Subject: Robot arm for our concrete cube testing cells

Hello,

We build automatic cells that crush concrete test cubes. At present a technician carries each cube from a cart to the press. We need a six-axis industrial arm, standing on its own plinth in the middle of the cell and supplied with a gripper, to take this over. We expect to need 800 a year.

The arm should carry 20 kg, tool included, at a reach of 1,725 mm from its vertical axis to the wrist centre. The gripper has to take cubes of 100 and 150 mm; the larger weighs about 8 kg. Carts and presses stand on all sides, so there must be no dead sector. A half turn with full load at full stretch should take no more than 1.5 s. The cube must return to the same spot on the platen within 0.5 mm.

If power or air fails, the arm must stay where it is and the cube must not fall. After a shutdown the arm must still know its position.

The plinth may cover 700 by 1,050 mm of floor. Everything together, without the control cabinet, must stay under 400 kg.

The cells are full of wet concrete grit. We ask for IP65 on the arm and IP67 at the wrist.

The cabinet stands apart and runs on three-phase 200 V. Its cables, our 24 V tool signals and air at 6 bar come up from ducts in the floor beneath the plinth. Our other tools have an ISO 9409-1 face with four M6 on a 63 mm circle, and the arm must accept them.

Regards,
Cell engineering

## Design

**What the cube and the reach ask for**

A 150 mm cube is 3.4 litres, or 8.1 kg. With a gripper of about 4 kg that is 12 kg, so the 20 kg rating leaves room for the customer's other tools. The rating and the reach size the arm.

I split the 1,725 mm into 150 mm from the vertical axis J1 to the shoulder J2, 770 mm of upper arm and 805 mm of forearm. The flange lies 95 mm past the wrist centre. With everything level and link masses estimated, J2 holds 9.81 × (20 × 1.67 + 4 × 1.6 + 14 × 1.2 + 36 × 0.77 + 28 × 0.39) = 934 N m. A 9.5 N m motor through 131 to 1 at 85% gives 1,058 N m, and I rate the axis at 1,050. So the arm needs no balancer if those masses hold, but it has little weight to spare.

That settles the materials. About 16 of the upper arm's 28 kg are its aluminium casting, which would gain some 26 kg in iron with the same walls. That adds about 100 N m and uses up nearly all that J2 has to spare. Every casting from the upper arm outward is therefore A356. Base and turret are ductile iron, where weight costs no torque and stiffness helps.

**Where the motors go**

A parallel rod could drive the elbow J3 from the turret. It would save J2 the 3.8 kg elbow motor, only 29 N m, but a parallelogram locks before half a turn, and I want the forearm to fold back close to the upper arm, so that the arm can turn in little room. The J3 motor therefore sits in the elbow.

For the wrist I consider three motors behind the elbow with concentric shafts through the forearm. No motor cables would then cross J4, but the shafts would be some 800 mm long, and 118 mm of motor would stand out behind the elbow, where it swings. Instead J4's motor sits inside the elbow, beside the forearm's axis, and turns a hollow strain-wave unit. The J5 and J6 motors lie across the forearm, each with a toothed belt under a side cover. Those two motors cost J3 1.65 × 9.81 × (0.65 + 0.53) = 19 N m. J6 continues through a cross shaft and a mitre pair, so tilting J5 also turns J6, and the controller has to correct for it.

The other axes, rated:

- J1: 9.5 N m × 36.75 × 96/29 × 0.85 = 982 N m; the reducer allows 980.
- J3: 3.8 × 43 × 3 × 0.85 = 417 N m; the reducer allows 412. Gravity asks for about 300 at most.
- J4: 1.27 × 50 × 1.5 × 0.7 = 67 N m; I rate it at 66.
- J5 and J6: limited by their reducers to 52 and 33 N m.

A 20 kg load centred 134 mm off the flange asks J5 for 20 × 9.81 × 0.229 = 45 N m.

J1 to J3 use cycloidal reducers, whose main bearings also carry the arm. J1 and J3 are hollow, with a spur stage from a motor at the side, so the harness can pass through the middle. The J3 teeth bear about 885 MPa at peak, those of J1 620. Quenched and tempered steel allows about 700, too little for J3 and a thin margin for J1, so both pairs are carburised 16MnCr5. The J4 pair bears about 375 MPa and stays 42CrMo4.

J2's reducer is held to the upper arm by twelve M10 at 45 kN each. Straight under a 16 mm head that is 45,000/106 = 424 MPa, which would crush the casting. A 6 mm steel ring under the heads spreads it; J3 has the same.

**A full turn that still has an end**

No dead sector means ±180° at J1, yet the cables need a hard stop. A fixed block and a tooth, each 42 mm wide at 116 mm radius, would cost about 42° together. So the tooth under the turret drags a loose steel slider along a trough in the base, until the slider meets a polyurethane buffer at ±182°. Peak torque puts 2,450/0.116 = 21 kN on 20.7 × 36 mm, or 28 MPa.

J2 runs against two bought buffers in wells of the turret. J3 has a padded steel fin that meets a lug on the upper arm.

**Holding the cube**

The gripper is a bought parallel unit with my adapter, fingers and rubber pads. The pads open to 180 mm and close to 94 mm. Each jaw pulls with about 1,270 N: two 40 mm pistons less their 16 mm rods, at 6 bar. Guide friction on the long fingers leaves 1,270/(1 + 2 × 0.15 × 130/43) = 666 N at the pad. Two pads at an assumed friction of 0.5 hold 666 N. The cube at full J1 speed and reach pulls 8.1 × √(9.8² + 19²) = 173 N. Starting or stopping J1 at peak torque adds about 33 m/s² along the path, which makes some 320 N. That is a margin of 2.1, where grippers are usually chosen with 2. The next smaller unit, with 32 mm pistons, would hold 380 N, a margin of only 1.2, and a cube that slips is thrown and can hurt someone. The friction of wet cubes has to be measured; below 0.48, J1 must run more gently with a cube.

A double-solenoid valve keeps its state without power, and a check valve on the gripper traps the air. All six motors have spring brakes.

**Cables and grit**

The motor harness rises through a lined tube in J1, crosses J2 on its axis through an ear on the turret, runs inside the upper arm and twists through lined tubes at J3 and J4. Rubber-lined clips hold it on both sides of the joints. Over J1 its loose bundles have at least 715 mm free, so half a turn is about 250° a metre.

Tool lines leave the plinth in conduit, enter the base at its front and run inside as far as the upper arm, then in conduit again to a valve box on the elbow and on to the wrist fork, and from there in spiral wrap to the gripper. The conduit bows are long enough for full travel, but they are exposed and will wear first.

Encoder turn counts are kept by a lithium cell in the base's roof, where it can be changed without removing the cladding. Lip seals close the shafts and the gap between turret and base, O-rings the cycloidal reducers, and gaskets the covers.

**Making 800 a year**

The housings are hollow and differ from each other, so they are sand cast round cores and machined only at seats and joints. That asks for draft, even walls and 2 to 3 mm of stock. Shafts, tubes and gears are turned from bar, the gears then hobbed. Steel plates, cladding and brackets are laser cut. Adapter, fingers, strikers and J3's aluminium motor plate are milled. Motors, reducers, bearings, seals, belts, mitre gears and valves are bought.

The floor plate is 618 × 900 × 20 mm with four anchors, 520 by 800 mm apart.

Assembly goes upward: floor plate, base with turret, J2 drive, upper arm, then the elbow and the forearm, both built on the bench. The harness is drawn in with every window open. Then the cladding and the covers close, and gripper and valve box come last. For service, three screws free the left half of the cladding and give access to the sockets. Notches on both sides of each joint take a gauge key for zeroing.

**Check against the brief**

- 20 kg at 1,725 mm: the reach is met, 150 + 770 + 805 mm; the load isn't shown yet. Centred 134 mm off the flange, it has J2 hold 960 of its 1,050 N m, and the estimated masses must first be worked out from the finished parts.
- Cubes of 100 and 150 mm: met, 94 to 180 mm.
- Half turn in 1.5 s: met by calculation. Inertia is about 170 kg m² with the motor's rotor, so 2,450 N m reaches 190°/s in 0.23 s, and the turn takes 1.18 s.
- No dead sector: met, ±180°.
- 0.5 mm at the cube: to be tested. Spur backlash gives about 0.1 mm from J1 and 0.08 mm from J3; the reducers add their own. One arc minute at J1 is already 0.5 mm, so their lost motion must be had from the makers and summed before release.
- Power or air failure: brakes and check valve are provided; whether the brakes hold the full load, at J2's motor 960/131 = 7.3 N m, and how long the grip lasts, is to be tested. If the trapped air leaks off before the cube can be taken out, the gripper needs a rod lock.
- Position after shutdown: met while the cell is good; its life has to be worked out from the encoders' standby current.
- Floor area: met, 631 × 910 mm over the screw heads, of 700 × 1,050.
- Mass: not shown yet. The estimate is 361 kg of the 400, too close to trust until the parts are weighed.
- Supply: met for 200 V motors; the floor plate has openings of 130 × 100 mm for the cabinet's cables and 60 mm for signals and air. The customer must confirm that the ducts lie beneath them.
- Tool face: met, four M6 on 63 mm. A rim of 76 mm would hold the screws, but a tool that centres on the outside would not fit it, so the flange has the standard's 80 mm rim as well as its 40 mm recess.
- IP65: missed at the valve box, which has no gasket; to be tested on the rest of the arm, where the felt ring at J2 is the doubtful place: felt stops dust but hardly a water jet, so a lip seal must replace it. IP67 at the wrist: to be tested. The J4, J5 and J6 reducers are listed without output seals and must have them before either test. The gap of 4 to 5 mm between turret and base would by itself let grit into the J1 stop trough, so a lip seal in the base's mouth runs on the J1 reducer's flange. Before delivery the valve box must become a closed one with a gasketed lid, its valve's exhaust led outside. Still to be worked out are a rim for the gasket with only 5 mm free beside the upper arm, a way out for the exhaust that lets no water in, and seals round the lines, since the conduit to the wrist fork ends open. The model doesn't have this box yet.

Other weak spots remain. With the forearm fully folded, a belt cover comes close behind the J3 pad, so that end cannot take a full-speed blow; its stop must be moved to catch the forearm earlier, at the cost of some range. With the forearm rolled, a cover can meet the turret first, and the controller must stop J3 earlier. Plinth and gripper also shorten the usable ends of J2, J3 and J5. After a full-speed blow the buffers are replaced and the reducers inspected. The turret's thick iron may hide a shrinkage void, so the first castings are to be sectioned.

design.py (build123d, millimetres) builds the pieces and their assembly, and ends with product, the parts list, where each made piece names the folder of its shop programs. Its other words: bodies: what moves as one, the first standing still; joins: how the copies of a body hold; joints: a tree, each at 0 in the pose drawn; stops: copies that meet at the end of a range; couples: gears, screws, belts and cables; followers: pushed along until they touch; order: each copy with the way it comes from, and how far; show: about six seconds of the product at work; stands: false if it is held, hung or bolted down; mounted: what a wall, door or bench holds; pushed: stays until it is moved on; yearly: how many are made in a year; spec: the ratings, loads, sizes and flows of such a product; drives: what moves each axis; tools: tool points with their payload; harnesses: wires and cables with their ends, holds and runs, cut to length. Part 1 of 6:

FILE: design.py
"""Six-axis industrial arm, 20 kg at 1725 mm, on its plinth and with the gripper of a concrete cube testing cell."""

import functools
import math
from bisect import bisect
from itertools import accumulate
from typing import NamedTuple

from build123d import *


# ---------------------------------------------------------------- standards
PITCH = {3: 0.5, 4: 0.7, 5: 0.8, 6: 1, 8: 1.25, 10: 1.5, 12: 1.75, 16: 2}
CLEAR = {3: 3.4, 4: 4.5, 5: 5.5, 6: 6.6, 8: 9, 10: 11, 12: 13.5, 16: 18}
SINK = {5: 10, 6: 11, 8: 15, 10: 19, 16: 32}  # counterbores and spot faces
SCALLOP = {4: 11, 5: 13, 6: 17}  # the same, where they run out of a sloping wall
CAP_HEAD = {3: (5.5, 2.5), 4: (7, 3), 5: (8.5, 4), 6: (10, 5), 8: (13, 6), 10: (16, 8), 12: (18, 10), 16: (24, 14)}  # ISO 4762: head, key
BUTTON_HEAD = {4: (7.6, 2.2, 2.5), 5: (9.5, 2.75, 3), 6: (10.5, 3.3, 4)}  # ISO 7380: head, height, key
DOWEL, SMALL_DOWEL = (6, 14), (5, 10)  # ISO 2338
SLOT_PLAY, SLOT_RUN = 0.06, 0.6  # a dowel's slot is so much wider than the dowel, and so much longer than wide
STOCK, COVER_STOCK, PRINT = 3, 2, 10  # left on castings for machining; how far a core stands out
LEAD = 0.5  # lead-in chamfer of seats
BREAK = 0.4  # chamfer of turned edges
PLAY, CLOSE = 0.04, 0.02  # taken off every spigot and shaft end; off those of motors and cycloidal reducers, which are h6
WIDE_PLAY = 0.06  # more in pilots that are too wide for the boring head; the cycloidal cases' bores are ground instead of fine-bored
PRESS, BOND = 0.01, 0.02  # a small journal is k5 in its bearing, the trunnion m5; a seat is this much wider, for retaining compound
DRILL_POINT, JIG_POINT = 140, 118
GASKET, GASKET_GAP = 1, 0.85  # sheet, and the gap that it is squeezed to
NOTCH_W = 6  # of the zeroing gauge's key
P_CLIP = {8: (14, 5, 280), 12: (15, 6.25, 288), 18: (17, 7.85, 296)}  # DIN 3016, by bundle: from its axis to the screw; the rubber's straight run and arc
CLIP_M, CLIP_BAND, CLIP_RUBBER, CLIP_LEGS = 6, (15, 1), (17.4, 1.8), 2.2  # thread; width and thickness of band and rubber; height of both legs
SEAL_CONE = 25  # ISO 6194: slope of the lead-in on a shaft that enters a lip seal


# ---------------------------------------------------------------- places and patterns
def on_x(x, y=0, z=0, way=1):
    return Plane((x, y, z), x_dir=(0, 1, 0), z_dir=(way, 0, 0))


def on_y(y, x=0, z=0, way=1):
    return Plane((x, y, z), x_dir=(1, 0, 0), z_dir=(0, way, 0))


def on_z(z, x=0, y=0, way=1):
    return Plane((x, y, z), x_dir=(1, 0, 0), z_dir=(0, 0, way))


def slanted(x, y, angle):
    """An upright plane that looks left, swung toward the rear by angle."""
    c, s = polar(1, angle)
    return Plane((x, y, 0), x_dir=(-s, c, 0), z_dir=(-c, -s, 0))


def radial(at, r, angle):
    """A plane that looks away from the axis of another."""
    return Plane(at.location * Rot(0, 0, angle) * on_x(r).location)


def polar(r, angle, x=0, y=0):
    return x + r * math.cos(math.radians(angle)), y + r * math.sin(math.radians(angle))


def circle_of(n, d, start=0):
    return tuple(polar(d / 2, start + 360 * k / n) for k in range(n))


def corners(w, h, x=0, y=0):
    return tuple((x + i * w / 2, y + j * h / 2) for i, j in ((1, 1), (-1, 1), (-1, -1), (1, -1)))


CENTRE = ((0, 0),)
SIDES = (Rot(0, 0, 0), Rot(0, 0, 180))


# ---------------------------------------------------------------- bodies
def spun(profile, at=Plane.XY):
    """A body of revolution from corners (r, z), or (r, z, radius) where they are rounded."""
    with BuildSketch(Plane.XZ) as half:
        with BuildLine():
            Polyline(*[p[:2] for p in profile], close=True)
        make_face()
        for r, z, *radius in profile:
            if radius:
                fillet(half.vertices().sort_by_distance((r, z, 0))[0], radius[0])
    return at.location * Solid.revolve(half.sketch.face(), 360, Axis.Z)


def rod(d, low, high, at=Plane.XY):
    return Solid.make_cylinder(d / 2, high - low, at.offset(low))


def ring(bore, d, low, high, at=Plane.XY):
    return spun([(bore / 2, low), (d / 2, low), (d / 2, high), (bore / 2, high)], at)


def pad(w, h, r, low, high, at=Plane.XY, draft=0, crown=0):
    """A rectangle with corners of radius r, raised from low to high with draft; crown rounds its top edge."""
    with BuildPart() as raised:
        with BuildSketch(Plane.XY.offset(low)):
            SlotOverall(w, h) if 2 * r == h else RectangleRounded(w, h, r) if r else Rectangle(w, h)
        extrude(amount=high - low, taper=draft)
        if crown:
            fillet(raised.edges().group_by(Axis.Z)[-1], crown)
    return at.location * raised.part.solid()


def hexagon(flats, low, high, at=Plane.XY):
    return at.location * Solid.extrude(Face(Wire.make_polygon([(*p, low) for p in circle_of(6, flats / math.cos(math.pi / 6))])), (0, 0, high - low))


def sector(inner, outer, half, inset, height, r=1, toe=0):
    """Part of a ring about +x. Its ends lie inset from the two radii at half degrees, and parallel to them; toe rounds the outer corner toward +y."""
    apex = inset / math.sin(math.radians(half))
    with BuildPart() as arc:
        with BuildSketch():
            Polygon((apex, 0), polar(2 * outer, -half, apex), polar(2 * outer, half, apex), align=None)
            with Locations(SIDES[1]):
                Circle(outer, mode=Mode.INTERSECT)
                Circle(inner, mode=Mode.SUBTRACT)
            fillet(vertices().sort_by(Axis.Y)[:-1], r)
            fillet(vertices().sort_by(Axis.Y)[-1], toe or r)
        extrude(amount=height)
    return arc.part.solid()


def oval(at, a, b, n=2.0):
    """A closed curve with half-axes a and b. n: 2 an ellipse, 3 full, 6 nearly square."""
    reach = lambda c, s: (abs(c) ** n + abs(s) ** n) ** (-1 / n)
    points = [at.from_local_coords((a * c * reach(c, s), b * s * reach(c, s))) for c, s in circle_of(32, 2)]
    return Wire([Edge.make_spline(half, [at.y_dir * (k * way * b * math.pi / 16) for k in (1, -1)], parameters=list(range(17)), scale=False)
                 for half, way in ((points[:17], 1), ([*points[16:], points[0]], -1))])


def hull(at, first, second, inset=0.0):
    """The outline round two circles (x, y, r)."""
    heading = math.degrees(math.atan2(second[1] - first[1], second[0] - first[0]))
    spread = math.degrees(math.acos((first[2] - second[2]) / math.dist(first[:2], second[:2])))
    a, b = [lambda turn, c=c: at.from_local_coords(polar(c[2] - inset, heading + turn, *c[:2])) for c in (first, second)]
    return Wire([Edge.make_three_point_arc(a(spread), a(180), a(-spread)), Edge.make_line(a(-spread), b(-spread)),
                 Edge.make_three_point_arc(b(-spread), b(0), b(spread)), Edge.make_line(b(spread), a(spread))])


def cushion(circles, inset, low, high, draft, crown):
    """The outline round two circles, raised with draft and rounded on top."""
    with BuildPart() as raised:
        extrude(Face(hull(on_z(low), *circles, inset)), amount=high - low, taper=draft)
        fillet(raised.edges().group_by(Axis.Z)[-1], crown)
    return raised.part.solid()


def section(x, y0, y1, z0, z1, n, draft):
    """The outline across X at x, widest at z = 0; both halves lean in from there by the draft."""
    y, half, edges = (y0 + y1) / 2, (y1 - y0) / 2, []
    for high in (z1, z0):
        lean = math.tan(math.radians(draft)) * abs(high)
        turns = [k * math.pi / 400 for k in range(401)]
        rise = [abs(math.sin(t)) ** (2 / n) if 0 < k < 400 else 0 for k, t in enumerate(turns)]
        fine = [Vector(x, y + (half - lean * r) * math.copysign(abs(math.cos(t)) ** (2 / n), math.cos(t)), high * r) for t, r in zip(turns, rise)]
        run = [0, *accumulate((b - a).length for a, b in zip(fine, fine[1:]))]
        spots = [(bisect(run, s := run[-1] * k / 12) - 1, s) for k in range(1, 12)]
        points = [fine[0], *(fine[i] + (fine[i + 1] - fine[i]) * ((s - run[i]) / (run[i + 1] - run[i])) for i, s in spots), fine[-1]]
        ways = [Vector(0, -lean, way * high).normalized() * (run[-1] / 12) for way in (1, -1)]
        edges.append(Edge.make_spline(points, ways, parameters=list(range(13)), scale=False))
    return Wire(edges)


def even(rows):
    """Rows at even steps, on curves that pass through the given ones and never overshoot them."""
    steps = [math.hypot(b[0] - a[0], max(abs(v - u) for u, v in zip(a[1:5], b[1:5]))) for a, b in zip(rows, rows[1:])]
    rates = [[(v - u) / h for u, v in zip(a, b)] for a, b, h in zip(rows, rows[1:], steps)]
    slopes = [rates[0], *([2 * p * q / (p + q) if p * q > 0 else 0 for p, q in zip(a, b)] for a, b in zip(rates, rates[1:])), rates[-1]]
    out, count = [], 2 * len(rows)
    for i in range(count):
        s, k = i * sum(steps) / (count - 1), 0
        while k < len(steps) - 1 and s > steps[k]:
            s, k = s - steps[k], k + 1
        t, h = s / steps[k], steps[k]
        out.append([(1 + 2 * t) * (1 - t) ** 2 * a + t * (1 - t) ** 2 * h * p + t * t * (3 - 2 * t) * b + t * t * (t - 1) * h * q
                    for a, b, p, q in zip(rows[k], rows[k + 1], slopes[k], slopes[k + 1])])
    return out


def flowing(rows, at=Plane.XY, draft=1.5):
    """A smooth solid along X through rows (x, y0, y1, z0, z1, fullness)."""
    return Solid.make_loft([at * section(*row, draft) for row in even(rows)])


def blend(part, radius):
    """Adds a body to the piece being built, and rounds the seam between the two."""
    skins = [body.shell() for body in (solid(), part)]
    add(part)
    seam = [e for e in edges(Select.LAST) if all(skin.distance_to(e @ 0.4) < 0.01 for skin in skins)]
    fillet(sorted(seam, key=lambda e: [round(v, 1) for v in e @ 0.5]), radius)


# ---------------------------------------------------------------- machined features; each plane looks toward the tool
class Round(NamedTuple):
    """A bore or round face from low to high. A fit is finished to H7 and has a lead-in at z = 0."""
    at: Plane
    d: float
    low: float = 0
    high: float = STOCK + 2
    fit: bool = False
    spigot: float = 0  # left standing in the middle, up to high

    def solids(self):
        r, s = self.d / 2, self.spigot / 2
        if s:
            return [spun([(s, self.low), (r, self.low), (r, self.high), (s - LEAD, self.high), (s, self.high - LEAD)], self.at)]
        if not self.fit:
            return [rod(self.d, self.low, self.high, self.at)]
        return [spun([(0, self.low), *[(r, z) for z in sorted({self.low, -LEAD})], (r + LEAD, 0), (0, 0)], self.at)]


class Flat(NamedTuple):
    """A face, pocket or window, w by h with corners of radius r, from low to high."""
    at: Plane
    w: float
    h: float
    r: float = 11
    low: float = 0
    high: float = STOCK + 2

    def solids(self):
        return [pad(self.w, self.h, self.r, self.low, self.high, self.at)]


class Notch(NamedTuple):
    """A slot for the zeroing gauge in the edge of a face, which lies at radius r and an angle."""
    at: Plane
    r: float
    angle: float
    depth: float = 8

    @property
    def mouth(self):
        return Plane(self.at.location * Rot(0, 0, self.angle) * Pos(self.r, 0))

    def solids(self):
        return [pad(3 * NOTCH_W, NOTCH_W, NOTCH_W / 2, -self.depth, STOCK, Plane(self.mouth.location * Pos(NOTCH_W / 2, 0)))]


class Trough(NamedTuple):
    """A groove round the +x half of a circle, from its floor on the plane up to high. Its ends lie beyond the diameter, with corners of radius r."""
    at: Plane
    inner: float
    outer: float
    beyond: float
    high: float
    r: float = 10.5

    def grown(self, by):
        return Trough(self.at.offset(-by), self.inner - by, self.outer + by, self.beyond + by, self.high + by, self.r + by)

    def solids(self, draft=0):
        with BuildPart() as groove:
            with BuildSketch():
                with Locations(SIDES[1]):
                    Circle(self.outer)
                    Circle(self.inner, mode=Mode.SUBTRACT)
                split(bisect_by=Plane.YZ.offset(-self.beyond))
                fillet(vertices(), self.r)
            extrude(amount=self.high, taper=-draft)
            if draft:
                fillet(edges().group_by(Axis.Z)[0], 3)
        return [self.at.location * groove.part.solid()]


class Holes(NamedTuple):
    """Holes of one kind: drill, tap or ream down to depth, or sink, a counterbore that rises by depth."""
    at: Plane
    points: tuple
    d: float
    depth: float
    kind: str = "drill"
    fine: float = 0  # pitch, if not coarse
    beyond: float = 0  # drilled on by so much
    point: int = DRILL_POINT

    @property
    def pitch(self):
        return self.fine or PITCH[self.d]

    @property
    def drill(self):
        return round(self.d - self.pitch, 1) if self.kind == "tap" else self.d - 0.2 * (self.kind == "ream")

    @property
    def drilled(self):
        return self.depth + self.beyond + (1.5 * self.pitch + 0.3 if self.kind == "tap" else 1 if self.kind == "ream" else 0)

    @property
    def tip(self):
        return self.drilled + self.drill / 2 / math.tan(math.radians(self.point / 2))

    def solids(self):
        r, core = self.d / 2, self.drill / 2
        if self.kind == "ream" and self.point == JIG_POINT:  # in a jig the reamer runs to the hole's end
            return [self.at.location * Pos(x, y) * spun([(0, 0.01), (r, 0.01), (r, -self.drilled), (core, -self.drilled), (0, -self.tip)]) for x, y in self.points]
        step = [(r, -self.depth), (core, -self.depth)] if core < r else []
        one = rod(self.d, 0, self.depth) if self.kind == "sink" else spun([(0, 0.01), (r, 0.01), *step, (core, -self.drilled), (0, -self.tip)])
        return [self.at.location * Pos(x, y) * one for x, y in self.points]

    def places(self, link, lift=0):
        return [link * self.at.location * Pos(x, y, lift) for x, y in self.points]


class Screws(NamedTuple):
    """A set of screws. The plane lies at the mouth of their threads; the heads bear at grip above it."""
    at: Plane
    points: tuple
    m: int
    length: int
    grip: float
    head: str = "ISO4762"

    @property
    def depth(self):
        return self.length - self.grip + 1.5 * PITCH[self.m] + 0.2

    def on(self, plane):
        return self._replace(at=Plane(plane.location * self.at.location))

    def within(self, plane):
        return self._replace(at=Plane(plane.location.inverse() * self.at.location))

    def tapped(self, through=0):
        return Holes(self.at, self.points, self.m, through + 2 * PITCH[self.m] + 0.1 if through else self.depth, "tap")

    def clear(self, from_below=False, more=0.5):
        if from_below:
            return Holes(Plane(self.at.origin, self.at.x_dir, -self.at.z_dir), tuple((x, -y) for x, y in self.points), CLEAR[self.m], self.grip + more)
        return Holes(self.at.offset(self.grip), self.points, CLEAR[self.m], self.grip + more)

    def sunk(self, height, sizes=SINK):
        return Holes(self.at.offset(self.grip), self.points, sizes[self.m], height, "sink")

    def places(self, link):
        return [link * self.at.location * Pos(x, y, self.grip) for x, y in self.points]

    def solids(self):
        """Plain threads, as a bought part is drawn."""
        return [rod(self.m, -self.depth, 0.01, Plane(self.at.location * Pos(x, y))) for x, y in self.points]

    def threads(self):
        spot = lambda x, y, z: [round(v, 3) for v in self.at.from_local_coords((x, y, z))]
        return [{"male": False, "d": self.m, "pitch": PITCH[self.m], "from": spot(x, y, 0), "to": spot(x, y, -self.depth)} for x, y in self.points]


class Slots(NamedTuple):
    """Seats for dowels that only clock a piece. Each points at the place where the piece is centred, and has finished flanks."""
    at: Plane
    points: tuple
    width: float
    depth: float
    centre: tuple = (0, 0)

    @property
    def mouths(self):
        return [Plane(self.at.location * Pos(x, y) * Rot(0, 0, math.degrees(math.atan2(y - self.centre[1], x - self.centre[0])))) for x, y in self.points]

    def solids(self):
        return [pad(self.width + SLOT_RUN, self.width, self.width / 2, -self.depth, 0.01, mouth) for mouth in self.mouths]


class Dowels(NamedTuple):
    """Dowels that stand half in each of two pieces which meet on the plane."""
    at: Plane
    points: tuple
    size: tuple = DOWEL

    def on(self, plane):
        return self._replace(at=Plane(plane.location * self.at.location))

    def below(self):
        return Holes(self.at, self.points, self.size[0], self.size[1] / 2 + 0.5, "ream")

    def turned_over(self):
        return Dowels(Plane(self.at.origin, self.at.x_dir, -self.at.z_dir), tuple((x, -y) for x, y in self.points), self.size)

    def above(self):
        return self.turned_over().below()

    def slots(self):
        """Their seats in the piece below, where a pilot centres it."""
        return Slots(self.at, self.points, self.size[0] + SLOT_PLAY, self.below().depth)

    def hole_and_slot(self, **sizes):
        """The seats of a pair in the piece below: a reamed hole centres it, and a slot clocks it."""
        first, second = self.points
        return {"Dowel hole": self.below()._replace(points=(first,), **sizes), "Dowel slot": self.slots()._replace(points=(second,), centre=first, **sizes)}

    def places(self, link):
        return self.below().places(link, -self.size[1] / 2)


class Turned(NamedTuple):
    """A turned piece along z from 0: steps (diameter, up to z) outside and inside, with broken edges."""
    outside: tuple
    inside: tuple = ()
    cone: tuple = ()  # lead-in for a lip seal: z and diameter of its small end
    flare: float = 0  # radius of the bore's mouth at z = 0

    @property
    def length(self):
        return self.outside[-1][1]

    def contour(self, inner=False):
        steps, way = (self.inside, -1) if inner else (self.outside, 1)
        points, z = [], 0

        def edge(d, face, toward):
            if not inner and self.cone and face == self.cone[0]:
                return [(self.cone[1] / 2, face), (d / 2, face + toward * (d - self.cone[1]) / 2 / math.tan(math.radians(SEAL_CONE)))]
            size = self.flare if inner and self.flare and not face else BREAK
            return [(d / 2 - way * size, face), (d / 2, face + toward * size)]
        for k, (d, to) in enumerate(steps):
            proud = [not 0 <= n < len(steps) or way * (d - steps[n][0]) > 3 * BREAK for n in (k - 1, k + 1)]
            points += edge(d, z, 1) if proud[0] else [(d / 2, z)]
            points += edge(d, to, -1)[::-1] if proud[1] else [(d / 2, to)]
            z = to
        return points

    def solid(self):
        bore = self.contour(True)
        if self.flare:
            bore[:2] = [(bore[1][0], 0, self.flare)]
        return spun(self.contour() + (bore[::-1] or [(0, self.length), (0, 0)]))


class Key(NamedTuple):
    """A DIN 6885 key on the +x side of a shaft, and the washer and screw that hold the hub on the shaft's end."""
    shaft: int
    w: int
    h: int
    length: int
    seat: float  # depth in the shaft
    screw: int
    washer: tuple  # ISO 7093: diameter, thickness

    @property
    def roof(self):
        return self.shaft / 2 - self.seat + self.h + 0.3

    def floor(self, z):
        return Plane((self.shaft / 2 - self.seat, 0, z), x_dir=(0, 0, 1), z_dir=(1, 0, 0))

    def slot(self, z):
        return Flat(self.floor(z), self.length, self.w, self.w / 2, 0, self.h)

    def way(self, length):
        return pad(self.roof, self.w, 0, -1, length + 1, on_z(0, self.roof / 2))


class Teeth(NamedTuple):
    """Involute spur teeth of 20 degrees from low to high, the first on +x."""
    module: float
    count: int
    low: float
    high: float

    @property
    def tip(self):
        return self.module * (self.count + 2)

    @property
    def backlash(self):
        return round(BACKLASH * self.module, 3)

    def half_angle(self, r):
        pitch, pressure = self.module * self.count / 2, math.radians(20)
        roll = math.acos(min(pitch * math.cos(pressure) / r, 1))
        return math.degrees((math.pi * self.module / 2 - self.backlash) / (2 * pitch) + math.tan(pressure) - pressure - math.tan(roll) + roll)

    def solids(self):
        """The ring of tooth gaps."""
        tip, root = self.tip / 2, self.tip / 2 - 2.25 * self.module
        foot = max(root, self.module * self.count / 2 * math.cos(math.radians(20)))
        radii = [foot, 0.55 * foot + 0.45 * tip, tip]
        outline = []
        for k in range(self.count):
            spot = lambda r, side, k=k: (*polar(r, 360 * k / self.count + side * self.half_angle(r)), self.low)
            for side in (-1, 1):
                outline.append(Edge.make_three_point_arc(*[spot(r, side) for r in radii]))
                if foot > root:
                    outline.append(Edge.make_line(spot(root, side), spot(foot, side)))
            outline += [Edge.make_line(spot(tip, -1), spot(tip, 1)), Edge.make_line(spot(root, 1), spot(root, -1, k + 1))]
        return [Solid.extrude(Face(Wire.make_circle(tip + 1, on_z(self.low)), [Wire(outline)]), (0, 0, self.high - self.low))]


def cut(*features):
    """Takes features out of the piece being built."""
    for feature in features:
        add(feature.solids(), mode=Mode.SUBTRACT, clean=False)


def folded(path, thickness, at, low, high):
    """Sheet whose outer face follows path, which bends to the left only; the inner radius is one thickness."""
    lefts = [Vector(a[1] - b[1], b[0] - a[0]).normalized() for a, b in zip(path, path[1:])]
    inner = [Vector(p) + (a + b) * (thickness / (1 + a.dot(b))) for p, a, b in zip(path, [lefts[0], *lefts], [*lefts, lefts[-1]])]
    with BuildSketch(at.offset(low)) as edge:
        with BuildLine():
            Polyline(*path, *inner[::-1], close=True)
        make_face()
        for bends, radius in ((path, 2 * thickness), (inner, thickness)):
            fillet([edge.sketch_local.vertices().sort_by_distance(Vector(p))[0] for p in bends[1:-1]], radius)
    return Solid.extrude(edge.sketch.face(), at.z_dir * (high - low))


# ================================================================ sizes
# At peak torque and with a load factor of 1.5, the flanks of the spur gears bear 620, 885 and 375 MPa (J1, J3, J4). Those of J1 and J3 are carburised,
# good for 1400; those of J4 are quenched and tempered, good for 700. The teeth are finish-hobbed and not ground
BACKLASH = 0.05  # of the module, on each gear: the centres may close by 0.27 at J1 and 0.2 at J3 and J4; J1 loses 0.2 and J3 0.3 minutes of arc

# ---------------------------------------------------------------- skeleton and pose
FLOOR_PLATE_T, RISER_H = 20, 50
J2_FORWARD, J2_HEIGHT = 150, 465
UPPER_ARM_L, FOREARM_L, WRIST_L = 770, 805, 95
LEAN, RISE = 20, 10  # upper arm behind upright, forearm above level; the tool points down
J1_RANGE, J2_AHEAD, J2_BACK, J3_BACK, J3_FOLDED, J4_RANGE, J5_RANGE, J6_RANGE = 180, 155, 105, 150, 163, 270, 145, 360

FLOOR = Pos(0, 0, 0)
BASE = TURRET = Pos(0, 0, FLOOR_PLATE_T + RISER_H)  # z from the feet
SHOULDER = TURRET * Pos(0, J2_FORWARD, J2_HEIGHT) * Rot(LEAN, 0, 0)
ARM = SHOULDER * Plane((0, 0, 0), x_dir=(0, 0, 1), z_dir=(0, 1, 0)).location  # x along the arm, y to the right, z forward
ELBOW = SHOULDER * Pos(0, 0, UPPER_ARM_L) * Rot(RISE - LEAN, 0, 0)  # y along the forearm
WRIST = ELBOW * Pos(0, FOREARM_L, 0) * Rot(-RISE, 0, 0)  # the tool points to -z
TOOL = WRIST * on_z(-WRIST_L, way=-1).location  # z out of the flange


def on_j2(x, way=1):
    return on_x(x, J2_FORWARD, J2_HEIGHT, way)


def on_j5(x, way=1):
    return on_x(x, FOREARM_L, 0, way)


# ---------------------------------------------------------------- servo motors: face on z = 0, shaft to +z, sockets on +x
class Motor(NamedTuple):
    name: str
    square: int
    flange: int
    pilot: tuple  # diameter, height
    circle: int
    screw: tuple  # thread, length
    body: int
    ends: tuple  # where stator, brake and encoder end
    rounds: tuple  # diameters of brake and encoder
    shoulder: int
    reach: float
    key: Key
    grams: tuple  # stator, rotor, brake, encoder

    @property
    def screws(self):
        return Screws(on_z(0, way=-1), circle_of(4, self.circle, 45), *self.screw, self.flange)

    @property
    def key_z(self):
        return self.reach - self.key.length / 2 - 2

    @property
    def end_screw(self):
        return end_screw(self.key, on_z(self.reach))

    @property
    def power_socket(self):
        return on_x(self.body / 2 + self.square / 20, 0, 16 - self.ends[0])

    @property
    def encoder_socket(self):
        return on_x(self.body / 2 + self.square / 20, 0, -(self.ends[1] + self.ends[2]) / 2)


def end_screw(key, at):
    """The screw in a shaft's end. The hub stands proud of the shaft, so the washer clamps it."""
    return Screws(at, CENTRE, key.screw, {5: 10, 6: 14, 10: 20}[key.screw], HUB_PROUD + key.washer[1], "ISO7380" if key.screw == 5 else "ISO4762")


HUB_PROUD = 0.5
MAIN_KEY, ELBOW_KEY, WRIST_KEY = Key(24, 8, 7, 32, 4, 10, (30, 2.5)), Key(14, 5, 5, 25, 3, 6, (18, 1.6)), Key(12, 4, 4, 10, 2.5, 5, (15, 1.2))
MAIN_MOTOR = Motor("AC servo motor 200 V 3 kW, 9.5 N m, 5000 rpm, shaft oil seal, 24 V brake, 17-bit absolute encoder",
                   130, 12, (110, 5), 145, (8, 25), 118, (118, 162, 194), (112, 84), 12, 55, MAIN_KEY, (5900, 2100, 1500, 300))
ELBOW_MOTOR = Motor("AC servo motor 200 V 1.2 kW, 3.8 N m, 5000 rpm, shaft oil seal, 24 V brake, 17-bit absolute encoder",
                    80, 8, (70, 3), 90, (5, 16), 78, (100, 130, 152), (72, 60), 7, 41.5, ELBOW_KEY, (2300, 750, 600, 150))
WRIST_MOTOR = Motor("AC servo motor 200 V 400 W, 1.27 N m, 6000 rpm, shaft oil seal, 24 V brake, 17-bit absolute encoder",
                    60, 7, (50, 3), 70, (4, 12), 58, (74, 100, 118), (56, 52), 10, 24.5, WRIST_KEY, (900, 300, 350, 100))


# ---------------------------------------------------------------- cycloidal reducers: output face on z = 0, input from +z
class Cycloidal(NamedTuple):
    name: str
    body: int
    flange: int
    faces: tuple  # the two faces of the case's flange
    length: int
    carrier: int
    bore: int
    hub: int  # diameter of the input gear's journal
    case_set: tuple  # screws: count, thread, length, circle
    carrier_set: tuple  # count, thread, length, circle, grip
    face_ring: int  # bore of the O-ring in the output face
    grams: tuple  # case, carrier, input gear, one main bearing

    @property
    def case_screws(self):
        n, m, length, d = self.case_set
        return Screws(on_z(self.faces[1], way=-1), circle_of(n, d, 180 / n), m, length, self.faces[1] - self.faces[0])

    @property
    def carrier_screws(self):
        n, m, length, d, grip = self.carrier_set
        return Screws(on_z(0, way=-1), circle_of(n, d, 180 / n), m, length, grip)

    @property
    def dowel(self):
        return Dowels(on_z(0), circle_of(1, self.carrier_set[3]))

    @property
    def bearings(self):
        return CASE_GAP + 5, self.length - 4 - MAIN_BEARING_W


CASE_GAP, PILOT_DEPTH, MAIN_BEARING_W, MAIN_BEARING_H, CORD, GROOVE_W, GROOVE_DEPTH, CASE_RING_AT = 5, 4, 11, 9, 2, 2.7, 1.6, 8
BASE_DECK, ARM_WEB, INPUT_BEARING = 25, 14, 7
CARRIER_RING_W, CARRIER_RING_T = 19, 6  # steel rings spread the carrier screws' 45 kN (class 12.9) on the upper arm's webs: 115 MPa at J2, 85 at J3
J1_REDUCER = Cycloidal("hollow two-stage cycloidal reducer, 36.75 to 1, 980 N m, with main bearings and seal",
                       210, 250, (30, 52), 72, 170, 64, 76, (12, 10, 40, 231), (9, 12, 45, 135, BASE_DECK), 100, (7400, 9700, 700, 450))
J2_REDUCER = Cycloidal("two-stage cycloidal reducer, 131 to 1, 1225 N m, with main bearings and seal",
                       178, 212, (24, 46), 80, 140, 30, 42, (16, 8, 35, 196), (12, 10, 35, 110, ARM_WEB + CARRIER_RING_T), 80, (5400, 7300, 500, 350))
J3_REDUCER = Cycloidal("hollow two-stage cycloidal reducer, 43 to 1, 412 N m, with main bearings and seal",
                       160, 190, (18, 36), 58, 126, 39, 48, (12, 8, 35, 175), (9, 10, 35, 100, ARM_WEB + CARRIER_RING_T), 70, (3500, 4300, 350, 320))
J1_RATIO, J2_RATIO, J3_RATIO, J4_RATIO, J5_RATIO, J6_RATIO = 36.75, 131, 43, 50, 100, 50

# ---------------------------------------------------------------- plinth
PLINTH_W, PLINTH_L, PLINTH_MIDDLE, PLINTH_H, PLINTH_EDGE, PLINTH_BEVEL = 624, 910, -15, 234, 192, 58
SHEET, CLADDING_T, SEAM, FLOOR_GAP = 2, 3, 1, 2
FLOOR_PLATE = (PLINTH_W - 2 * CLADDING_T, 900)
PLINTH = Pos(0, PLINTH_MIDDLE, 0)
ANCHOR_D, ANCHORS, FLOOR_DUCT = 22, corners(520, 800), 60
CABLE_DUCT, CABLE_DUCT_Y = (130, 100), -390  # behind the two sockets, with room for plugs 80 long and bends of radius 90
CLADDING_SCREWS = Screws(on_x(FLOOR_PLATE[0] / 2, 0, 11), ((-380, 0), (0, 0), (380, 0)), 6, 12, CLADDING_T, "ISO7380")
RISER = Turned(((54, RISER_H - SHEET),), ((CLEAR[16], RISER_H - SHEET),))
PLINTH_INLET = on_z(PLINTH_H, 148, -262)
PLINTH_CLAMPS = Holes(on_z(PLINTH_H, 235), ((0, -20), (0, 220)), CLEAR[6], CLADDING_T)

# ---------------------------------------------------------------- base
FOOT, FOOT_T, FOOT_HOLES = 330, 25, 276
BASE_D, BASE_TOP_D, BASE_H, BASE_WALL = 292, 282, 208, 10
FOOT_SCREWS = Screws(on_z(-RISER_H), corners(FOOT_HOLES, FOOT_HOLES), 16, 90, RISER_H + FOOT_T - STOCK)
J1_SEAT = on_z(150)
DECK_UNDER = on_z(J1_SEAT.origin.Z - BASE_DECK, way=-1)
WELL_FLOOR = J1_SEAT.origin.Z - 8  # round the reducer's seat
BOX_W, BOX_REAR, BOX_H = 174, -210, 170  # connector box
ROOF_LUGS = Holes(on_z(182, 0, -180), ((-50, 0), (50, 0)), 10, 14, "tap")  # for the user's fittings
CELL_SEAT, CELL_HOLDER = on_z(BOX_H - 2, 0, -172), (20, 50, 26, 10)  # thread, depth, cap, its height; the cell is changed from outside
TOWER, TOWER_H, TOWER_Y = 72, BASE_H, 190  # inlet of the tool lines
BASE_INLET = on_y(TOWER_Y + 28, 0, 186)
TROUGH_FLOOR, TROUGH_WALL = 104, 12  # half of the well is deeper, for the J1 stop
DECK_HOLES = [Holes(on_z(floor + 1), circle_of(6, 224, start)[:3], CLEAR[6], 18) for floor, start in ((TROUGH_FLOOR + STOCK, 0), (WELL_FLOOR, 180))]  # for the fixture
STOPPER = (7.5, 8)  # closes a fixture hole
PLATE_SEAT, CONNECTOR_PLATE, CONNECTOR_WINDOW, PLATE_T = on_y(BOX_REAR, 0, 92, -1), (146, 132), (118, 106), 6
PLATE_SCREWS = Screws(PLATE_SEAT, (*corners(132, 118), (66, 0), (-66, 0)), 4, 14, PLATE_T + GASKET_GAP)
PLATE_BACK, PLATE_FACE = PLATE_SEAT.offset(GASKET_GAP), PLATE_SEAT.offset(GASKET_GAP + PLATE_T)
SOCKET_D, SOCKET_FLANGE, SOCKET_HOLES, SOCKET_BACK, SOCKETS = 36, 46, 36, 18, ((-28, -29), (28, -29))
SOCKET_SCREWS = Screws(PLATE_FACE, tuple(p for at in SOCKETS for p in corners(SOCKET_HOLES, SOCKET_HOLES, *at)), 4, 10, 4)
BOARD, BOARD_T, BOARD_HOLES, BOARD_UP, BOARD_LIFT = (104, 50), 1.6, (96, 42), 24, 8
BOARD_CORNER, BOARD_HOLE_D = 3, 3.2
BOARD_AT = Plane(PLATE_BACK.location * Pos(0, BOARD_UP, -BOARD_LIFT) * Rot(0, 180, 0))
BOARD_SCREWS = Screws(BOARD_AT, corners(*BOARD_HOLES), 3, 6, BOARD_T)
POST_M, POST_FLATS, POST_STUD, LONG_POST, SHORT_POST = 6, 10, 6, 45, 15  # hexagon posts that carry the harness's clips
CLIP_SCREW = Screws(on_z(0), CENTRE, CLIP_M, 8, CLIP_LEGS)
WRIST_BUNDLE, ARM_BUNDLE, BASE_BUNDLE = P_CLIP
ANGLE_W, ANGLE_T, ANGLE_FOOT, ANGLE_LEG, ANGLE_HOLES, ANGLE_CLIPS = 18, 5, 32, 105, ((0, -16.5), (0, -26.5)), (95, 60)  # clip bracket: foot on z = 0, leg along z
ANGLE_SCREWS = Screws(on_z(0), ANGLE_HOLES, 5, 14, ANGLE_T)
BASE_ANGLE, BASE_ANGLE_SCREWS = on_z(0, 0, -51, -1), ANGLE_SCREWS._replace(length=10)  # on the back of the connector plate
LOCK_WASHER = (5.3, 10, 0.6)  # DIN 6798 A
EARTH_SCREW = Screws(on_z(0), CENTRE, 5, 8, LOCK_WASHER[2], "ISO7380")  # the ring lug under its head takes no room
EARTH_INSIDE, EARTH_OUTSIDE, EARTH_FLOOR = (0, -12), (0, 20), on_z(FLOOR_PLATE_T, 20, -225)  # on both faces of the connector plate, and on the floor plate

# ---------------------------------------------------------------- J1 drive
J1_GEAR_TEETH, J1_PINION_TEETH = Teeth(2, 96, 0, 16), Teeth(2, 29, 41, 59)
J1_OFFSET = J1_GEAR_TEETH.module * (J1_GEAR_TEETH.count + J1_PINION_TEETH.count) / 2
J1_HUB = (100, 80, 70)  # input gear's flange: diameter, face, spigot
J1_GEAR = Turned(((J1_GEAR_TEETH.tip, 16),), ((J1_HUB[2], 9), (164, 16)))
J1_GEAR_SCREWS = Screws(on_z(0), circle_of(6, 86), 6, 14, 9)
J1_PINION = Turned(((42, J1_PINION_TEETH.low), (J1_PINION_TEETH.tip, J1_PINION_TEETH.high)), ((MAIN_KEY.shaft, 43.5), (33, J1_PINION_TEETH.high)))
J1_SEAL = (60, 80, 8)
J1_RIM_SEAL, RIM_SEAL_DEPTH = (J1_REDUCER.flange + PLAY, 266, 8), 16  # in the base's mouth; it runs on the reducer's flange and keeps grit out of the stop trough
TUBE_FLANGE_T = 5
J1_LINER, LINER, LINER_GAP, LINER_PROUD = (54, 2, 148), (29, 1.5, 121), 0.2, 3  # diameter, wall, length; set in epoxy, they keep the wires off the steel
J1_TUBE = Turned(((88, TUBE_FLANGE_T), (J1_SEAL[0] - PLAY, 142)), ((J1_LINER[0] + LINER_GAP, 142),), (142, J1_SEAL[0] - 4))
J1_TUBE_SCREWS = Screws(DECK_UNDER, circle_of(4, 76, 45), 5, 14, TUBE_FLANGE_T)
J1_MOTOR = Plane((-J1_OFFSET, 0, 300), x_dir=(0, -1, 0), z_dir=(0, 0, -1))

# ---------------------------------------------------------------- turret
SKIRT_D, SKIRT_LOW, SKIRT_EDGE, SKIRT_TOP, TURRET_RING = 300, 213, 266, 292, 254
GEAR_ROOF, ROOF_T = 250, 12
BARREL_D, HOOD_RIM, HOOD_BORE = 244, -42, 206
J2_SEAT = on_j2(94, -1)
BARREL_FACE, J2_FLOOR = J2_SEAT.origin.X - J2_REDUCER.faces[1], 8
J2_INPUT_L = 73
J2_INPUT_SCREW = MAIN_MOTOR.end_screw._replace(length=45, grip=MAIN_MOTOR.shoulder + J2_INPUT_L - MAIN_MOTOR.reach)  # draws the input gear against the shaft's shoulder
J2_MOTOR = Plane((-15, J2_FORWARD, J2_HEIGHT), x_dir=(0, 0, -1), z_dir=(1, 0, 0))
UPRIGHT = Plane((0, 0, 0), x_dir=(0, 0, 1), z_dir=(-1, 0, 0))
SPINE = [(240, -144, 138, -50, 56, 4), (285, -145, 150, -50, 56, 4), (330, -140, 184, -50, 56, 4), (365, -122, 216, -46, 55, 4),
         (392, -78, 238, -44, 50, 4), (422, -16, 254, -44, 42, 4), (465, 36, 262, -43, 35, 4)]  # height, rear, front, right, left
SPINE_ROOM = [(300, -100, 132, -30, 38, 4), (335, -112, 166, -36, 41, 4), (365, -100, 190, -33, 41, 4), (390, -56, 190, -31, 37, 4), (418, 2, 190, -28, 28, 4)]
SADDLE_Z, EAR_FACE = 288, 170
SADDLE = [(0, -139, 90, -54, 46, 4), (55, -130, 88, -52, 38, 4), (105, -98, 87, -49, 34, 4), (145, -56, 85, -46, 37, 4), (EAR_FACE + STOCK, -40, 84, -44, 41, 4)]
SADDLE_ROOM = [(-44, -112, 112, -26, 52, 5), (0, -122, 116, -26, 66, 4), (40, -117, 86, -26, 38, 4), (64, -112, 76, -26, 26, 4),
               (105, -50, 70, -26, 24, 4), (142, -12, 52, -26, 27, 5), (EAR_FACE + 2 * STOCK, -6, 50, -26, 32, 5)]
MOTOR_PAD, MOTOR_PAD_T = 134, 16
GUARD_SEAT, GUARD_W, GUARD_H, GUARD_LEG, GUARD_T, GUARD_EYE = on_x(-58, -90, 322, -1), 40, 188, 46, 5, 9
GUARD_SCREWS = Screws(GUARD_SEAT, ((-11, -30), (11, -30)), 5, 14, GUARD_T)
GLAND_M = 25
TURRET_GLANDS = [GUARD_SEAT, on_x(-58, 92, 320, -1)]
PLUG_M, PLUG_PITCH, PLUG_L = 10, 1, 8
TURRET_PLUGS = {"J1 grease inlet": (on_y(-147, 12, 240, -1), 38), "J2 grease inlet": (on_z(592, J2_FLOOR + 5, J2_FORWARD + 12), 32),
                "J2 grease outlet": (on_x(J2_MOTOR.origin.X, J2_FORWARD, J2_HEIGHT - 78, -1), 14)}  # mouth, length of the passage
DRAIN_TURN, DRAIN_RIB = 200, (24, 3)  # J1 grease outlet, between two carrier screws and under a rib
BASE_PLUG = Plane(Rot(0, 0, DRAIN_TURN) * on_x(141.5, 0, 137).location)

# ---------------------------------------------------------------- harness ear and its cover: x forward, y up, z outward
EAR_AT, EAR_DEPTH, EAR_FLOOR, EAR_WALL = on_x(EAR_FACE), 36, 8, 6
EAR = ((J2_FORWARD, J2_HEIGHT, 86), (22, 296, 68))
EAR_SLANT = math.degrees(math.atan2(EAR[0][1] - EAR[1][1], EAR[0][0] - EAR[1][0]))
EAR_SPAN, EAR_MIDDLE = (376, 180), (91, 388)
EAR_EYE, EAR_WINDOW = 128, (54, 22, 290)
EAR_SCREWS = Screws(on_z(0), corners(84, 44, EAR[1][0], 290), 8, 20, EAR_FLOOR - 1.5)
EAR_DOWELS = Dowels(on_z(0), ((-20, 290), (64, 290)))
EAR_PADS, EAR_POSTS = EAR_FLOOR + 2, ((90, 345), (50, 375))
EAR_ANGLE = Plane((EAR_WINDOW[1], 275, EAR_PADS + ANGLE_T), x_dir=(-1, 0, 0), z_dir=(0, 0, -1))  # its leg reaches through the window
EAR_ANGLE_SEAT = on_z(EAR_PADS, EAR_ANGLE.origin.X, EAR_ANGLE.origin.Y)
EAR_COVER_H, COVER_WALL = 22, 4
EAR_COVER_AT = EAR_AT.offset(EAR_DEPTH + GASKET_GAP)
EAR_COVER_SCREWS = Screws(on_z(-GASKET_GAP), tuple(polar(c[2] - 7, a, *c[:2]) for c, turns in zip(EAR, ((-42, 53, 148), (148, 233, 318))) for a in turns), 5, 20, 11)

# ---------------------------------------------------------------- upper arm: along, left, right, rear, front, fullness
ARM_ROWS = [(0, 57, 162, -113, 113, 4), (60, 56, 163, -109, 109, 4), (130, 57, 165, -94, 94, 3.8), (210, 61, 167, -78, 78, 3.6),
            (300, 67, 171, -68, 68, 3.5), (400, 76, 181, -67, 67, 3.5), (500, 93, 197, -74, 74, 3.5), (590, 102, 210, -87, 87, 3.6),
            (660, 103, 208, -96, 96, 3.7), (720, 104, 188, -100, 100, 3.7), (UPPER_ARM_L, 106, 160, -100, 100, 3.7)]
ARM_WALL = 9
HUB_D, HUB_LEFT, HUB_RIGHT, HUB_EYE = 236, 51, 166, 136
HUB_LAND, DUST_RING = 164, (140, 156, 8)  # a felt ring on the harness ear runs on this land, squeezed by a quarter
HEAD_D, HEAD_LEFT, HEAD_RIGHT, HEAD_EYE = 214, 76, 172, 124
J2_CARRIER, J3_CARRIER = on_y(J2_SEAT.origin.X, way=-1), on_y(108, UPPER_ARM_L, way=-1)
HEAD_COVER_D, HEAD_COVER_H, HEAD_COVER_RECESS = 160, 21, 36
HEAD_COVER_AT = on_y(HEAD_RIGHT + GASKET_GAP, UPPER_ARM_L)
HEAD_COVER_SCREWS = Screws(on_z(-GASKET_GAP), circle_of(4, 144, 45), 5, 14, 6)
OUTLET_SEAT, OUTLET, OUTLET_WINDOW = on_y(176, 272), (100, 60), (72, 34)  # the tool lines leave the arm here
OUTLET_SCREWS = Screws(OUTLET_SEAT, corners(86, 48), 5, 14, 5)
OUTLET_AXIS, OUTLET_THROAT, OUTLET_NOSE = 34, 14, 64  # where the conduit leaves its plug
ARM_POSTS = Screws(on_z(0, way=-1), ((-2, -8.5), (-22, -8.5)), POST_M, POST_STUD, 0)
HEAD_POST = polar(J3_REDUCER.carrier_set[3] / 2, 160)  # on the J3 clamp ring, between two screws
HOLDER_SEAT, HOLDER_H, HOLDER_STUD = on_y(196, 470), 28, 8
HOLDER_TURN = 25  # the conduit leaves its clamp to the rear
EARTH_ARM = on_y(J2_CARRIER.origin.Y + ARM_WEB, 22)
HUB_LUG, HUB_LUG_W = ((108, 52), (166, 52), (204, 66), (108, 66)), 36  # the lugs run from hub and head out into the left face
HEAD_LUG = ((672, 109), (574, 109), (574, 104), (618, 81), (672, 81))
LUG_THREAD = on_y(HUB_LUG[0][1], 142, way=-1)  # for the user's fittings

# ---------------------------------------------------------------- elbow housing and dome
J3_SEAT = on_x(J3_CARRIER.origin.Y, way=-1)
ELBOW_FACE = J3_SEAT.origin.X - J3_REDUCER.faces[1]
RIM_SLANT = 32
RIM, RIM_OVAL = slanted(-105, 8, RIM_SLANT), (150, 117, 2.3)
ELBOW_SECTIONS = [(slanted(ELBOW_FACE + STOCK, 0, 0), 107, 107, 2), (slanted(20, 3, 9), 118, 115, 2.15), (slanted(-44, 13, 21), 142, 119, 2.3), (RIM.offset(STOCK), *RIM_OVAL)]
ELBOW_ROOM = [(slanted(11, 4, 0), 110, 108, 2.2), (slanted(-38, 11, 17), 130, 111, 2.3), (slanted(-82, 12, 28), 138, 110, 2.3), (RIM.offset(2 * STOCK), 140, 108, 2.3)]
NOSE_FACE, NOSE_HALF, NOSE_OFF, NOSE_DRAFT = 150, 92, -9, 3
ALONG_FOREARM = Plane((0, 0, 0), x_dir=(0, 1, 0), z_dir=(0, 0, -1))
NOSE_END = (NOSE_OFF - NOSE_HALF, NOSE_OFF + NOSE_HALF, -NOSE_OFF - NOSE_HALF, NOSE_HALF - NOSE_OFF, 7)
NOSE = [(40, -90, 56, -88, 92, 3), (100, -98, 66, -85, 99, 5), (NOSE_FACE + STOCK, *NOSE_END)]  # along, left, right, top, bottom, fullness
NOSE_WINDOW = Flat(on_y(NOSE_FACE, -26, -26), 100, 98, 12, -20)
DOME_AT = RIM.offset(GASKET_GAP)
DOME_RINGS = [(-COVER_STOCK, 1), (22, 0.97), (46, 0.89), (67, 0.75), (82, 0.55), (90, 0.32), (93, 0.1)]  # height, share of the rim's oval
DOME_SCREWS = Screws(on_z(-GASKET_GAP), ((140, 0), (-140, 0), *corners(180, 178)), 5, 30, 20)
EYE_SEAT = on_y(-121, 22, way=-1)
ELBOW_PLUGS = {"J3 grease inlet": (radial(on_x(36), 114.5, 135), 32), "J3 grease outlet": (on_z(-110, 36, way=-1), 32)}
J3_WALL = 8
ELBOW_ANGLE = Plane((J3_WALL, -18, -15), x_dir=(0, -1, 0), z_dir=(-1, 0, 0))  # holds a clip in line with the J3 cable tube

NOSE_CLIP = Plane((J3_WALL, 70, P_CLIP[WRIST_BUNDLE][0]), x_dir=(0, 0, 1), z_dir=(-1, 0, 0))  # in line with the J4 cable tube

# ---------------------------------------------------------------- J3 drive
J3_GEAR_TEETH, J3_PINION_TEETH = Teeth(1.5, 60, 0, 12), Teeth(1.5, 20, 21, 35)
J3_OFFSET = J3_GEAR_TEETH.module * (J3_GEAR_TEETH.count + J3_PINION_TEETH.count) / 2
J3_HUB = (68, 69, 44)
J3_GEAR = Turned(((J3_GEAR_TEETH.tip, 12),), ((J3_HUB[2], 6), (70, 12)))
J3_GEAR_SCREWS = Screws(on_z(0), circle_of(6, 57), 5, 12, 6)
J3_PINION = Turned(((25, J3_PINION_TEETH.low), (J3_PINION_TEETH.tip, J3_PINION_TEETH.high)), ((ELBOW_KEY.shaft, J3_PINION_TEETH.high),))
TUBE_SEAL, J3_FLOOR = (35, 47, 7), 23
J3_TUBE = Turned(((60, TUBE_FLANGE_T), (TUBE_SEAL[0] - PLAY, 115)), ((LINER[0] + LINER_GAP, 115),), (115, TUBE_SEAL[0] - 3))
J3_TUBE_SCREWS = Screws(on_y(J3_CARRIER.origin.Y + ARM_WEB, UPPER_ARM_L), circle_of(4, 49, 45), 4, 12, TUBE_FLANGE_T)
LINER_MOUTH = Turned(((40, 9),), ((LINER[0] - 2 * LINER[1], 9 - LINER_PROUD), (LINER[0] + LINER_GAP, 9)), flare=5)  # where the harness turns into the tube
J3_PLATE_T, J3_PLATE_SPIGOT, J3_PLATE_BORE = 10, 36, 28
J3_PLATE = [(38, -61), (38, 61), (-12, 61), (-39, 40), (-39, -40), (-12, -61)]
J3_MOTOR = Plane((J3_WALL - J3_PLATE_T, 0, J3_OFFSET), x_dir=(0, 0, -1), z_dir=(1, 0, 0))
J3_PLATE_SCREWS = Screws(on_z(J3_PLATE_T, way=-1), corners(26, 102, 15), 6, 20, J3_PLATE_T)

# ---------------------------------------------------------------- J4 drive
J4_GEAR_TEETH, J4_PINION_TEETH = Teeth(1.5, 45, 0, 14), Teeth(1.5, 30, 0, 15)
J4_OFFSET, J4_BEARING = J4_GEAR_TEETH.module * (J4_GEAR_TEETH.count + J4_PINION_TEETH.count) / 2, 225
J4_MOTOR_X, J4_MOTOR_Z = polar(J4_OFFSET, J4_BEARING)
J4_MOTOR = Plane((J4_MOTOR_X, NOSE_FACE, J4_MOTOR_Z), x_dir=(-1, 0, 0), z_dir=(0, 1, 0))
J4_SEAT = on_y(212)
J4_FLANGE, J4_BODY, J4_OUTPUT, J4_SHAFT, J4_INPUT = (147, 11), (115, 32.5), (97, 25), (36, 44), (54, 39.5)  # size 32 hollow unit
J4_UNIT_SCREWS = Screws(on_z(0), circle_of(12, 132, 15), 5, 20, J4_FLANGE[1])
J4_OUTPUT_SCREWS = Screws(on_z(J4_OUTPUT[1]), circle_of(12, 72), 5, 20, 12)
J4_GEAR = Turned(((J4_GEAR_TEETH.tip, 14),), ((J4_INPUT[0], 2), (36, 8), (55, 14)))
J4_GEAR_AT = on_z(2 - J4_INPUT[1], way=-1)
J4_GEAR_SCREWS = Screws(on_z(2), circle_of(6, 45), 4, 10, 6)
J4_FLOOR = 158
J4_TUBE_PILOT, J4_TUBE_FLANGE = (32, 6), (54, 10)  # diameter, and up to where from the gear case's back
J4_TUBE = Turned(((J4_TUBE_PILOT[0] - PLAY, J4_TUBE_PILOT[1]), J4_TUBE_FLANGE, (TUBE_SEAL[0] - PLAY, 98.5)), ((LINER[0] + LINER_GAP, 98.5),),
                 (98.5, TUBE_SEAL[0] - 3))  # a lip seal in the forearm hub runs on its end
J4_TUBE_SEAT = on_y(NOSE_FACE + J4_TUBE_PILOT[1])
J4_TUBE_SCREWS = Screws(on_y(J4_TUBE_SEAT.origin.Y, way=-1), circle_of(3, 45, J4_BEARING - 180), 4, 10, J4_TUBE_PILOT[1])
GEAR_CASE_PLUGS = {"J4 grease inlet": (on_z(81.5, 0, 168), 34), "J4 grease outlet": (on_z(-99.5, J4_MOTOR_X, 168, -1), 25)}
GEAR_CASE_D, GEAR_CASE_END = 162, 233
GEAR_CASE_SCREWS = Screws(on_y(NOSE_FACE, NOSE_OFF, NOSE_OFF), corners(141, 141), 8, 30, 18)
GEAR_CASE_DOWELS = Dowels(on_y(NOSE_FACE), ((66, 30), (-50, -66)))

# ---------------------------------------------------------------- forearm and wrist fork
ROOT_D, ROOT_PILOT, ROOT_AT, NECK_AT, NECK_D, NECK_WALL = 150, 110, 249, 400, 100, 14
FOREARM_HUB = Turned(((ROOT_D, 14), (ROOT_PILOT - PLAY - WIDE_PLAY, 17)), ((J4_OUTPUT[0], 2), (TUBE_SEAL[1], 11), (TUBE_SEAL[0] + 3, 14), (86, 17)))
FOREARM_HUB_AT = on_y(ROOT_AT - 14)
ROOT_SCREWS = Screws(on_y(ROOT_AT), circle_of(8, 132, 22.5), 6, 35, 24)
ROOT_DOWEL = Dowels(on_y(ROOT_AT), circle_of(1, 132))
NECK_SCREWS = Screws(on_y(NECK_AT, way=-1), circle_of(6, 66, 30), 6, 25, NECK_WALL)
NECK_DOWELS, NECK_BORE = Dowels(on_y(NECK_AT), circle_of(2, 80)), 44
FORK_R, FORK_CROWN, FORK_REAR, FORK_SIDE, FORK_GAP, FORK_THROAT = 57, 3, 505, 72, 48, 698
FORK = ((FOREARM_L, 0, FORK_R), (FORK_REAR, 0, FORK_R))
LEDGE, BELT_POCKET, MOTOR_WINDOW, MOTOR_BAY = 62, (470, 790, 90), (476, 686, 66), (108, 100)
BELT_COVER_H = 24
BELT_COVER = tuple((x, 0, FORK_R) for x in ((FOREARM_L - FORK_REAR) / 2, (FORK_REAR - FOREARM_L) / 2))
BELT_COVERS_AT = [on_x(way * (FORK_SIDE + GASKET_GAP), (FOREARM_L + FORK_REAR) / 2, 0, way) for way in (1, -1)]
BELT_COVER_SCREWS = Screws(on_z(-GASKET_GAP), ((202, 0), (-202, 0), (0, 51.5), (0, -51.5), *corners(250, 103)), 4, 20, 13)
BRACKET_SEAT, BRACKET_PAD, BRACKET_L = on_z(78, 0, 520), (56, 70), 200
BRACKET_SCREWS = Screws(BRACKET_SEAT, ((0, -18), (0, 18)), 6, 16, PLATE_T, "ISO7380")
GUIDE_AT, GUIDE_H = (-14, 148), 46

# ---------------------------------------------------------------- wrist drives
WAVE_BODY, WAVE_FLANGE, WAVE_FACES, WAVE_OUTPUT, WAVE_GENERATOR = 72, 93, (26, 33), 56, (17, 30)  # size 20 cup unit, z from its output face
WAVE_RECESS = 2
WAVE_HOLES = circle_of(6, 82, 30)
WAVE_OUTPUT_HOLES = circle_of(8, 30, 22.5)
WAVE_DOWELS, WAVE_FLOOR = Dowels(on_z(0), circle_of(2, 48, 90), SMALL_DOWEL), 12  # the dowels clock the output and back up the screws' grip
J5_OUTPUT, FLANGE_T = 31, 15
J5_SEAT, J6_SEAT = on_j5(J5_OUTPUT), on_z(FLANGE_T - WRIST_L)
SHAFT_BEARING, PILOT_BEARING, WRIST_BEARING, BEARING_FLOAT = (12, 24, 6), (8, 16, 5), (60, 78, 10), 0.5
SHAFT_SEAL, WRIST_SEAL = (16, 24, 3), (60, 72, 4)
JOURNAL, BEARING_SEAT = SHAFT_BEARING[0] + PRESS, SHAFT_BEARING[1] + BOND
SHAFT_END, SHAFT_COLLAR, BEARING_LIP = WRIST_KEY.shaft - PLAY, 15, 21
BELT_PITCH, BELT_W, BELT_BACK, BELT_LAND = 5, 9, 1.2, 0.57  # HTD 5M
BELT_TOOTH = [(0.55, 1.9), (1.05, 1.55), (1.35, 0.95), (1.5, 0)]
PULLEY_L, PULLEY_NOSE, PULLEY_RIM = 15, 1, 1.25
SMALL_PULLEY, LARGE_PULLEY, J5_BELT, J6_BELT = 24, 30, 90, 134  # teeth
J5_CENTRES, J6_CENTRES = 157.43, (J6_BELT - SMALL_PULLEY) * BELT_PITCH / 2
BELT_LIFT = WRIST_MOTOR.shoulder + (PULLEY_NOSE + PULLEY_L - BELT_W) / 2
J5_MOTOR = Plane((LEDGE, FOREARM_L - J5_CENTRES, 0), x_dir=(0, -1, 0), z_dir=(1, 0, 0))  # the sockets of both face the open bay between them
J6_MOTOR = Plane((-LEDGE, FOREARM_L - J6_CENTRES, 0), x_dir=(0, 1, 0), z_dir=(-1, 0, 0))
MOTOR_PLATES_AT = [on_x(m.origin.X, m.origin.Y, 0, m.z_dir.X) for m in (J5_MOTOR, J6_MOTOR)]
MOTOR_PLATE_T, TENSION_SLOT, FORK_POST, FORK_CLIP_RISE = 6, 4, (-43, 0), 30
MOTOR_PLATE = [(32, -44), (32, 44), (-30, 44), (-51, 30), (-51, -30), (-30, -44)]
MOTOR_PLATE_SCREWS = Screws(on_z(0), corners(40, 76), 4, 12, MOTOR_PLATE_T)
J5_CAP = Turned(((WAVE_OUTPUT - PLAY, WAVE_RECESS), (WAVE_FLANGE, 6), (34, 10)), ((SHAFT_SEAL[1], SHAFT_SEAL[2]), (BEARING_LIP, 4), (BEARING_SEAT, 10)))
J5_CAP_AT = J5_SEAT.offset(WAVE_FACES[1] - WAVE_RECESS)
J5_UNIT_SCREWS = Screws(J5_SEAT.offset(WAVE_FACES[0]), WAVE_HOLES, 5, 20, 11)
J5_WEB, CLAMP_RING = 7, (19, 41, 2)  # the ring spreads the screw heads' load on the casting
J5_OUTPUT_SCREWS = Screws(on_z(0, way=-1), WAVE_OUTPUT_HOLES, 5, 16, J5_WEB + CLAMP_RING[2])
# The J5 shaft has a bearing on each side of the wave generator, 28.5 apart: a belt pull of 160 N puts 222 N on the outer one and 62 N on the pilot.
J5_SHAFT = Turned(((PILOT_BEARING[0] + PRESS / 2, PILOT_BEARING[2]), (10, 7.5), (SHAFT_COLLAR, 9.5), (JOURNAL, 34), (SHAFT_END, 48.5)))
SEAL_SLEEVE = Turned(((SHAFT_SEAL[0] - PLAY, 5),), ((SHAFT_BEARING[0], 5),), (5, SHAFT_SEAL[0] - 2))
WRIST_R, WRIST_SIDE, WRIST_BORE = 48, 47, 42
WRIST_PLUGS = {"Grease inlet": (on_z(WRIST_R - 1), 15), "Grease outlet": (radial(on_x(0), WRIST_R - 1, 150), 15)}
WRIST_CLAMP_SEAT = radial(on_x(-20), WRIST_R, 15)
BEVEL_MODULE, BEVEL_TEETH, BEVEL_FACE, BEVEL_APEX, BEVEL_L, BEVEL_HUB = 1.5, 20, 6, 27, 15, 24
TRUNNION = Turned(((WRIST_BORE - PLAY, WRIST_SIDE - BEVEL_APEX), (WRIST_SEAL[0] - PLAY, 27), (WRIST_BEARING[0] + 2 * PRESS, 37), (65, 39), (34, 44)),
                  ((BEARING_SEAT, 6), (BEARING_LIP, 34 - BEARING_FLOAT), (BEARING_SEAT, 44)), (WRIST_SIDE - BEVEL_APEX, WRIST_SEAL[0] - 4))
TRUNNION_AT = on_x(-BEVEL_APEX, way=-1)
TRUNNION_SCREWS = Screws(on_z(WRIST_SIDE - BEVEL_APEX), circle_of(6, 50), 4, 25, 19)
CROSS_SHAFT = Turned(((SHAFT_END, 14.5), (JOURNAL, 20.5), (SHAFT_COLLAR, 48.5), (JOURNAL, 59.5), (SHAFT_END, 74)))
J6_SPACER = Turned(((SHAFT_COLLAR, 9),), ((12.1, 9),))  # the bearings stand 15 apart: 160 N on the nearer at rated torque
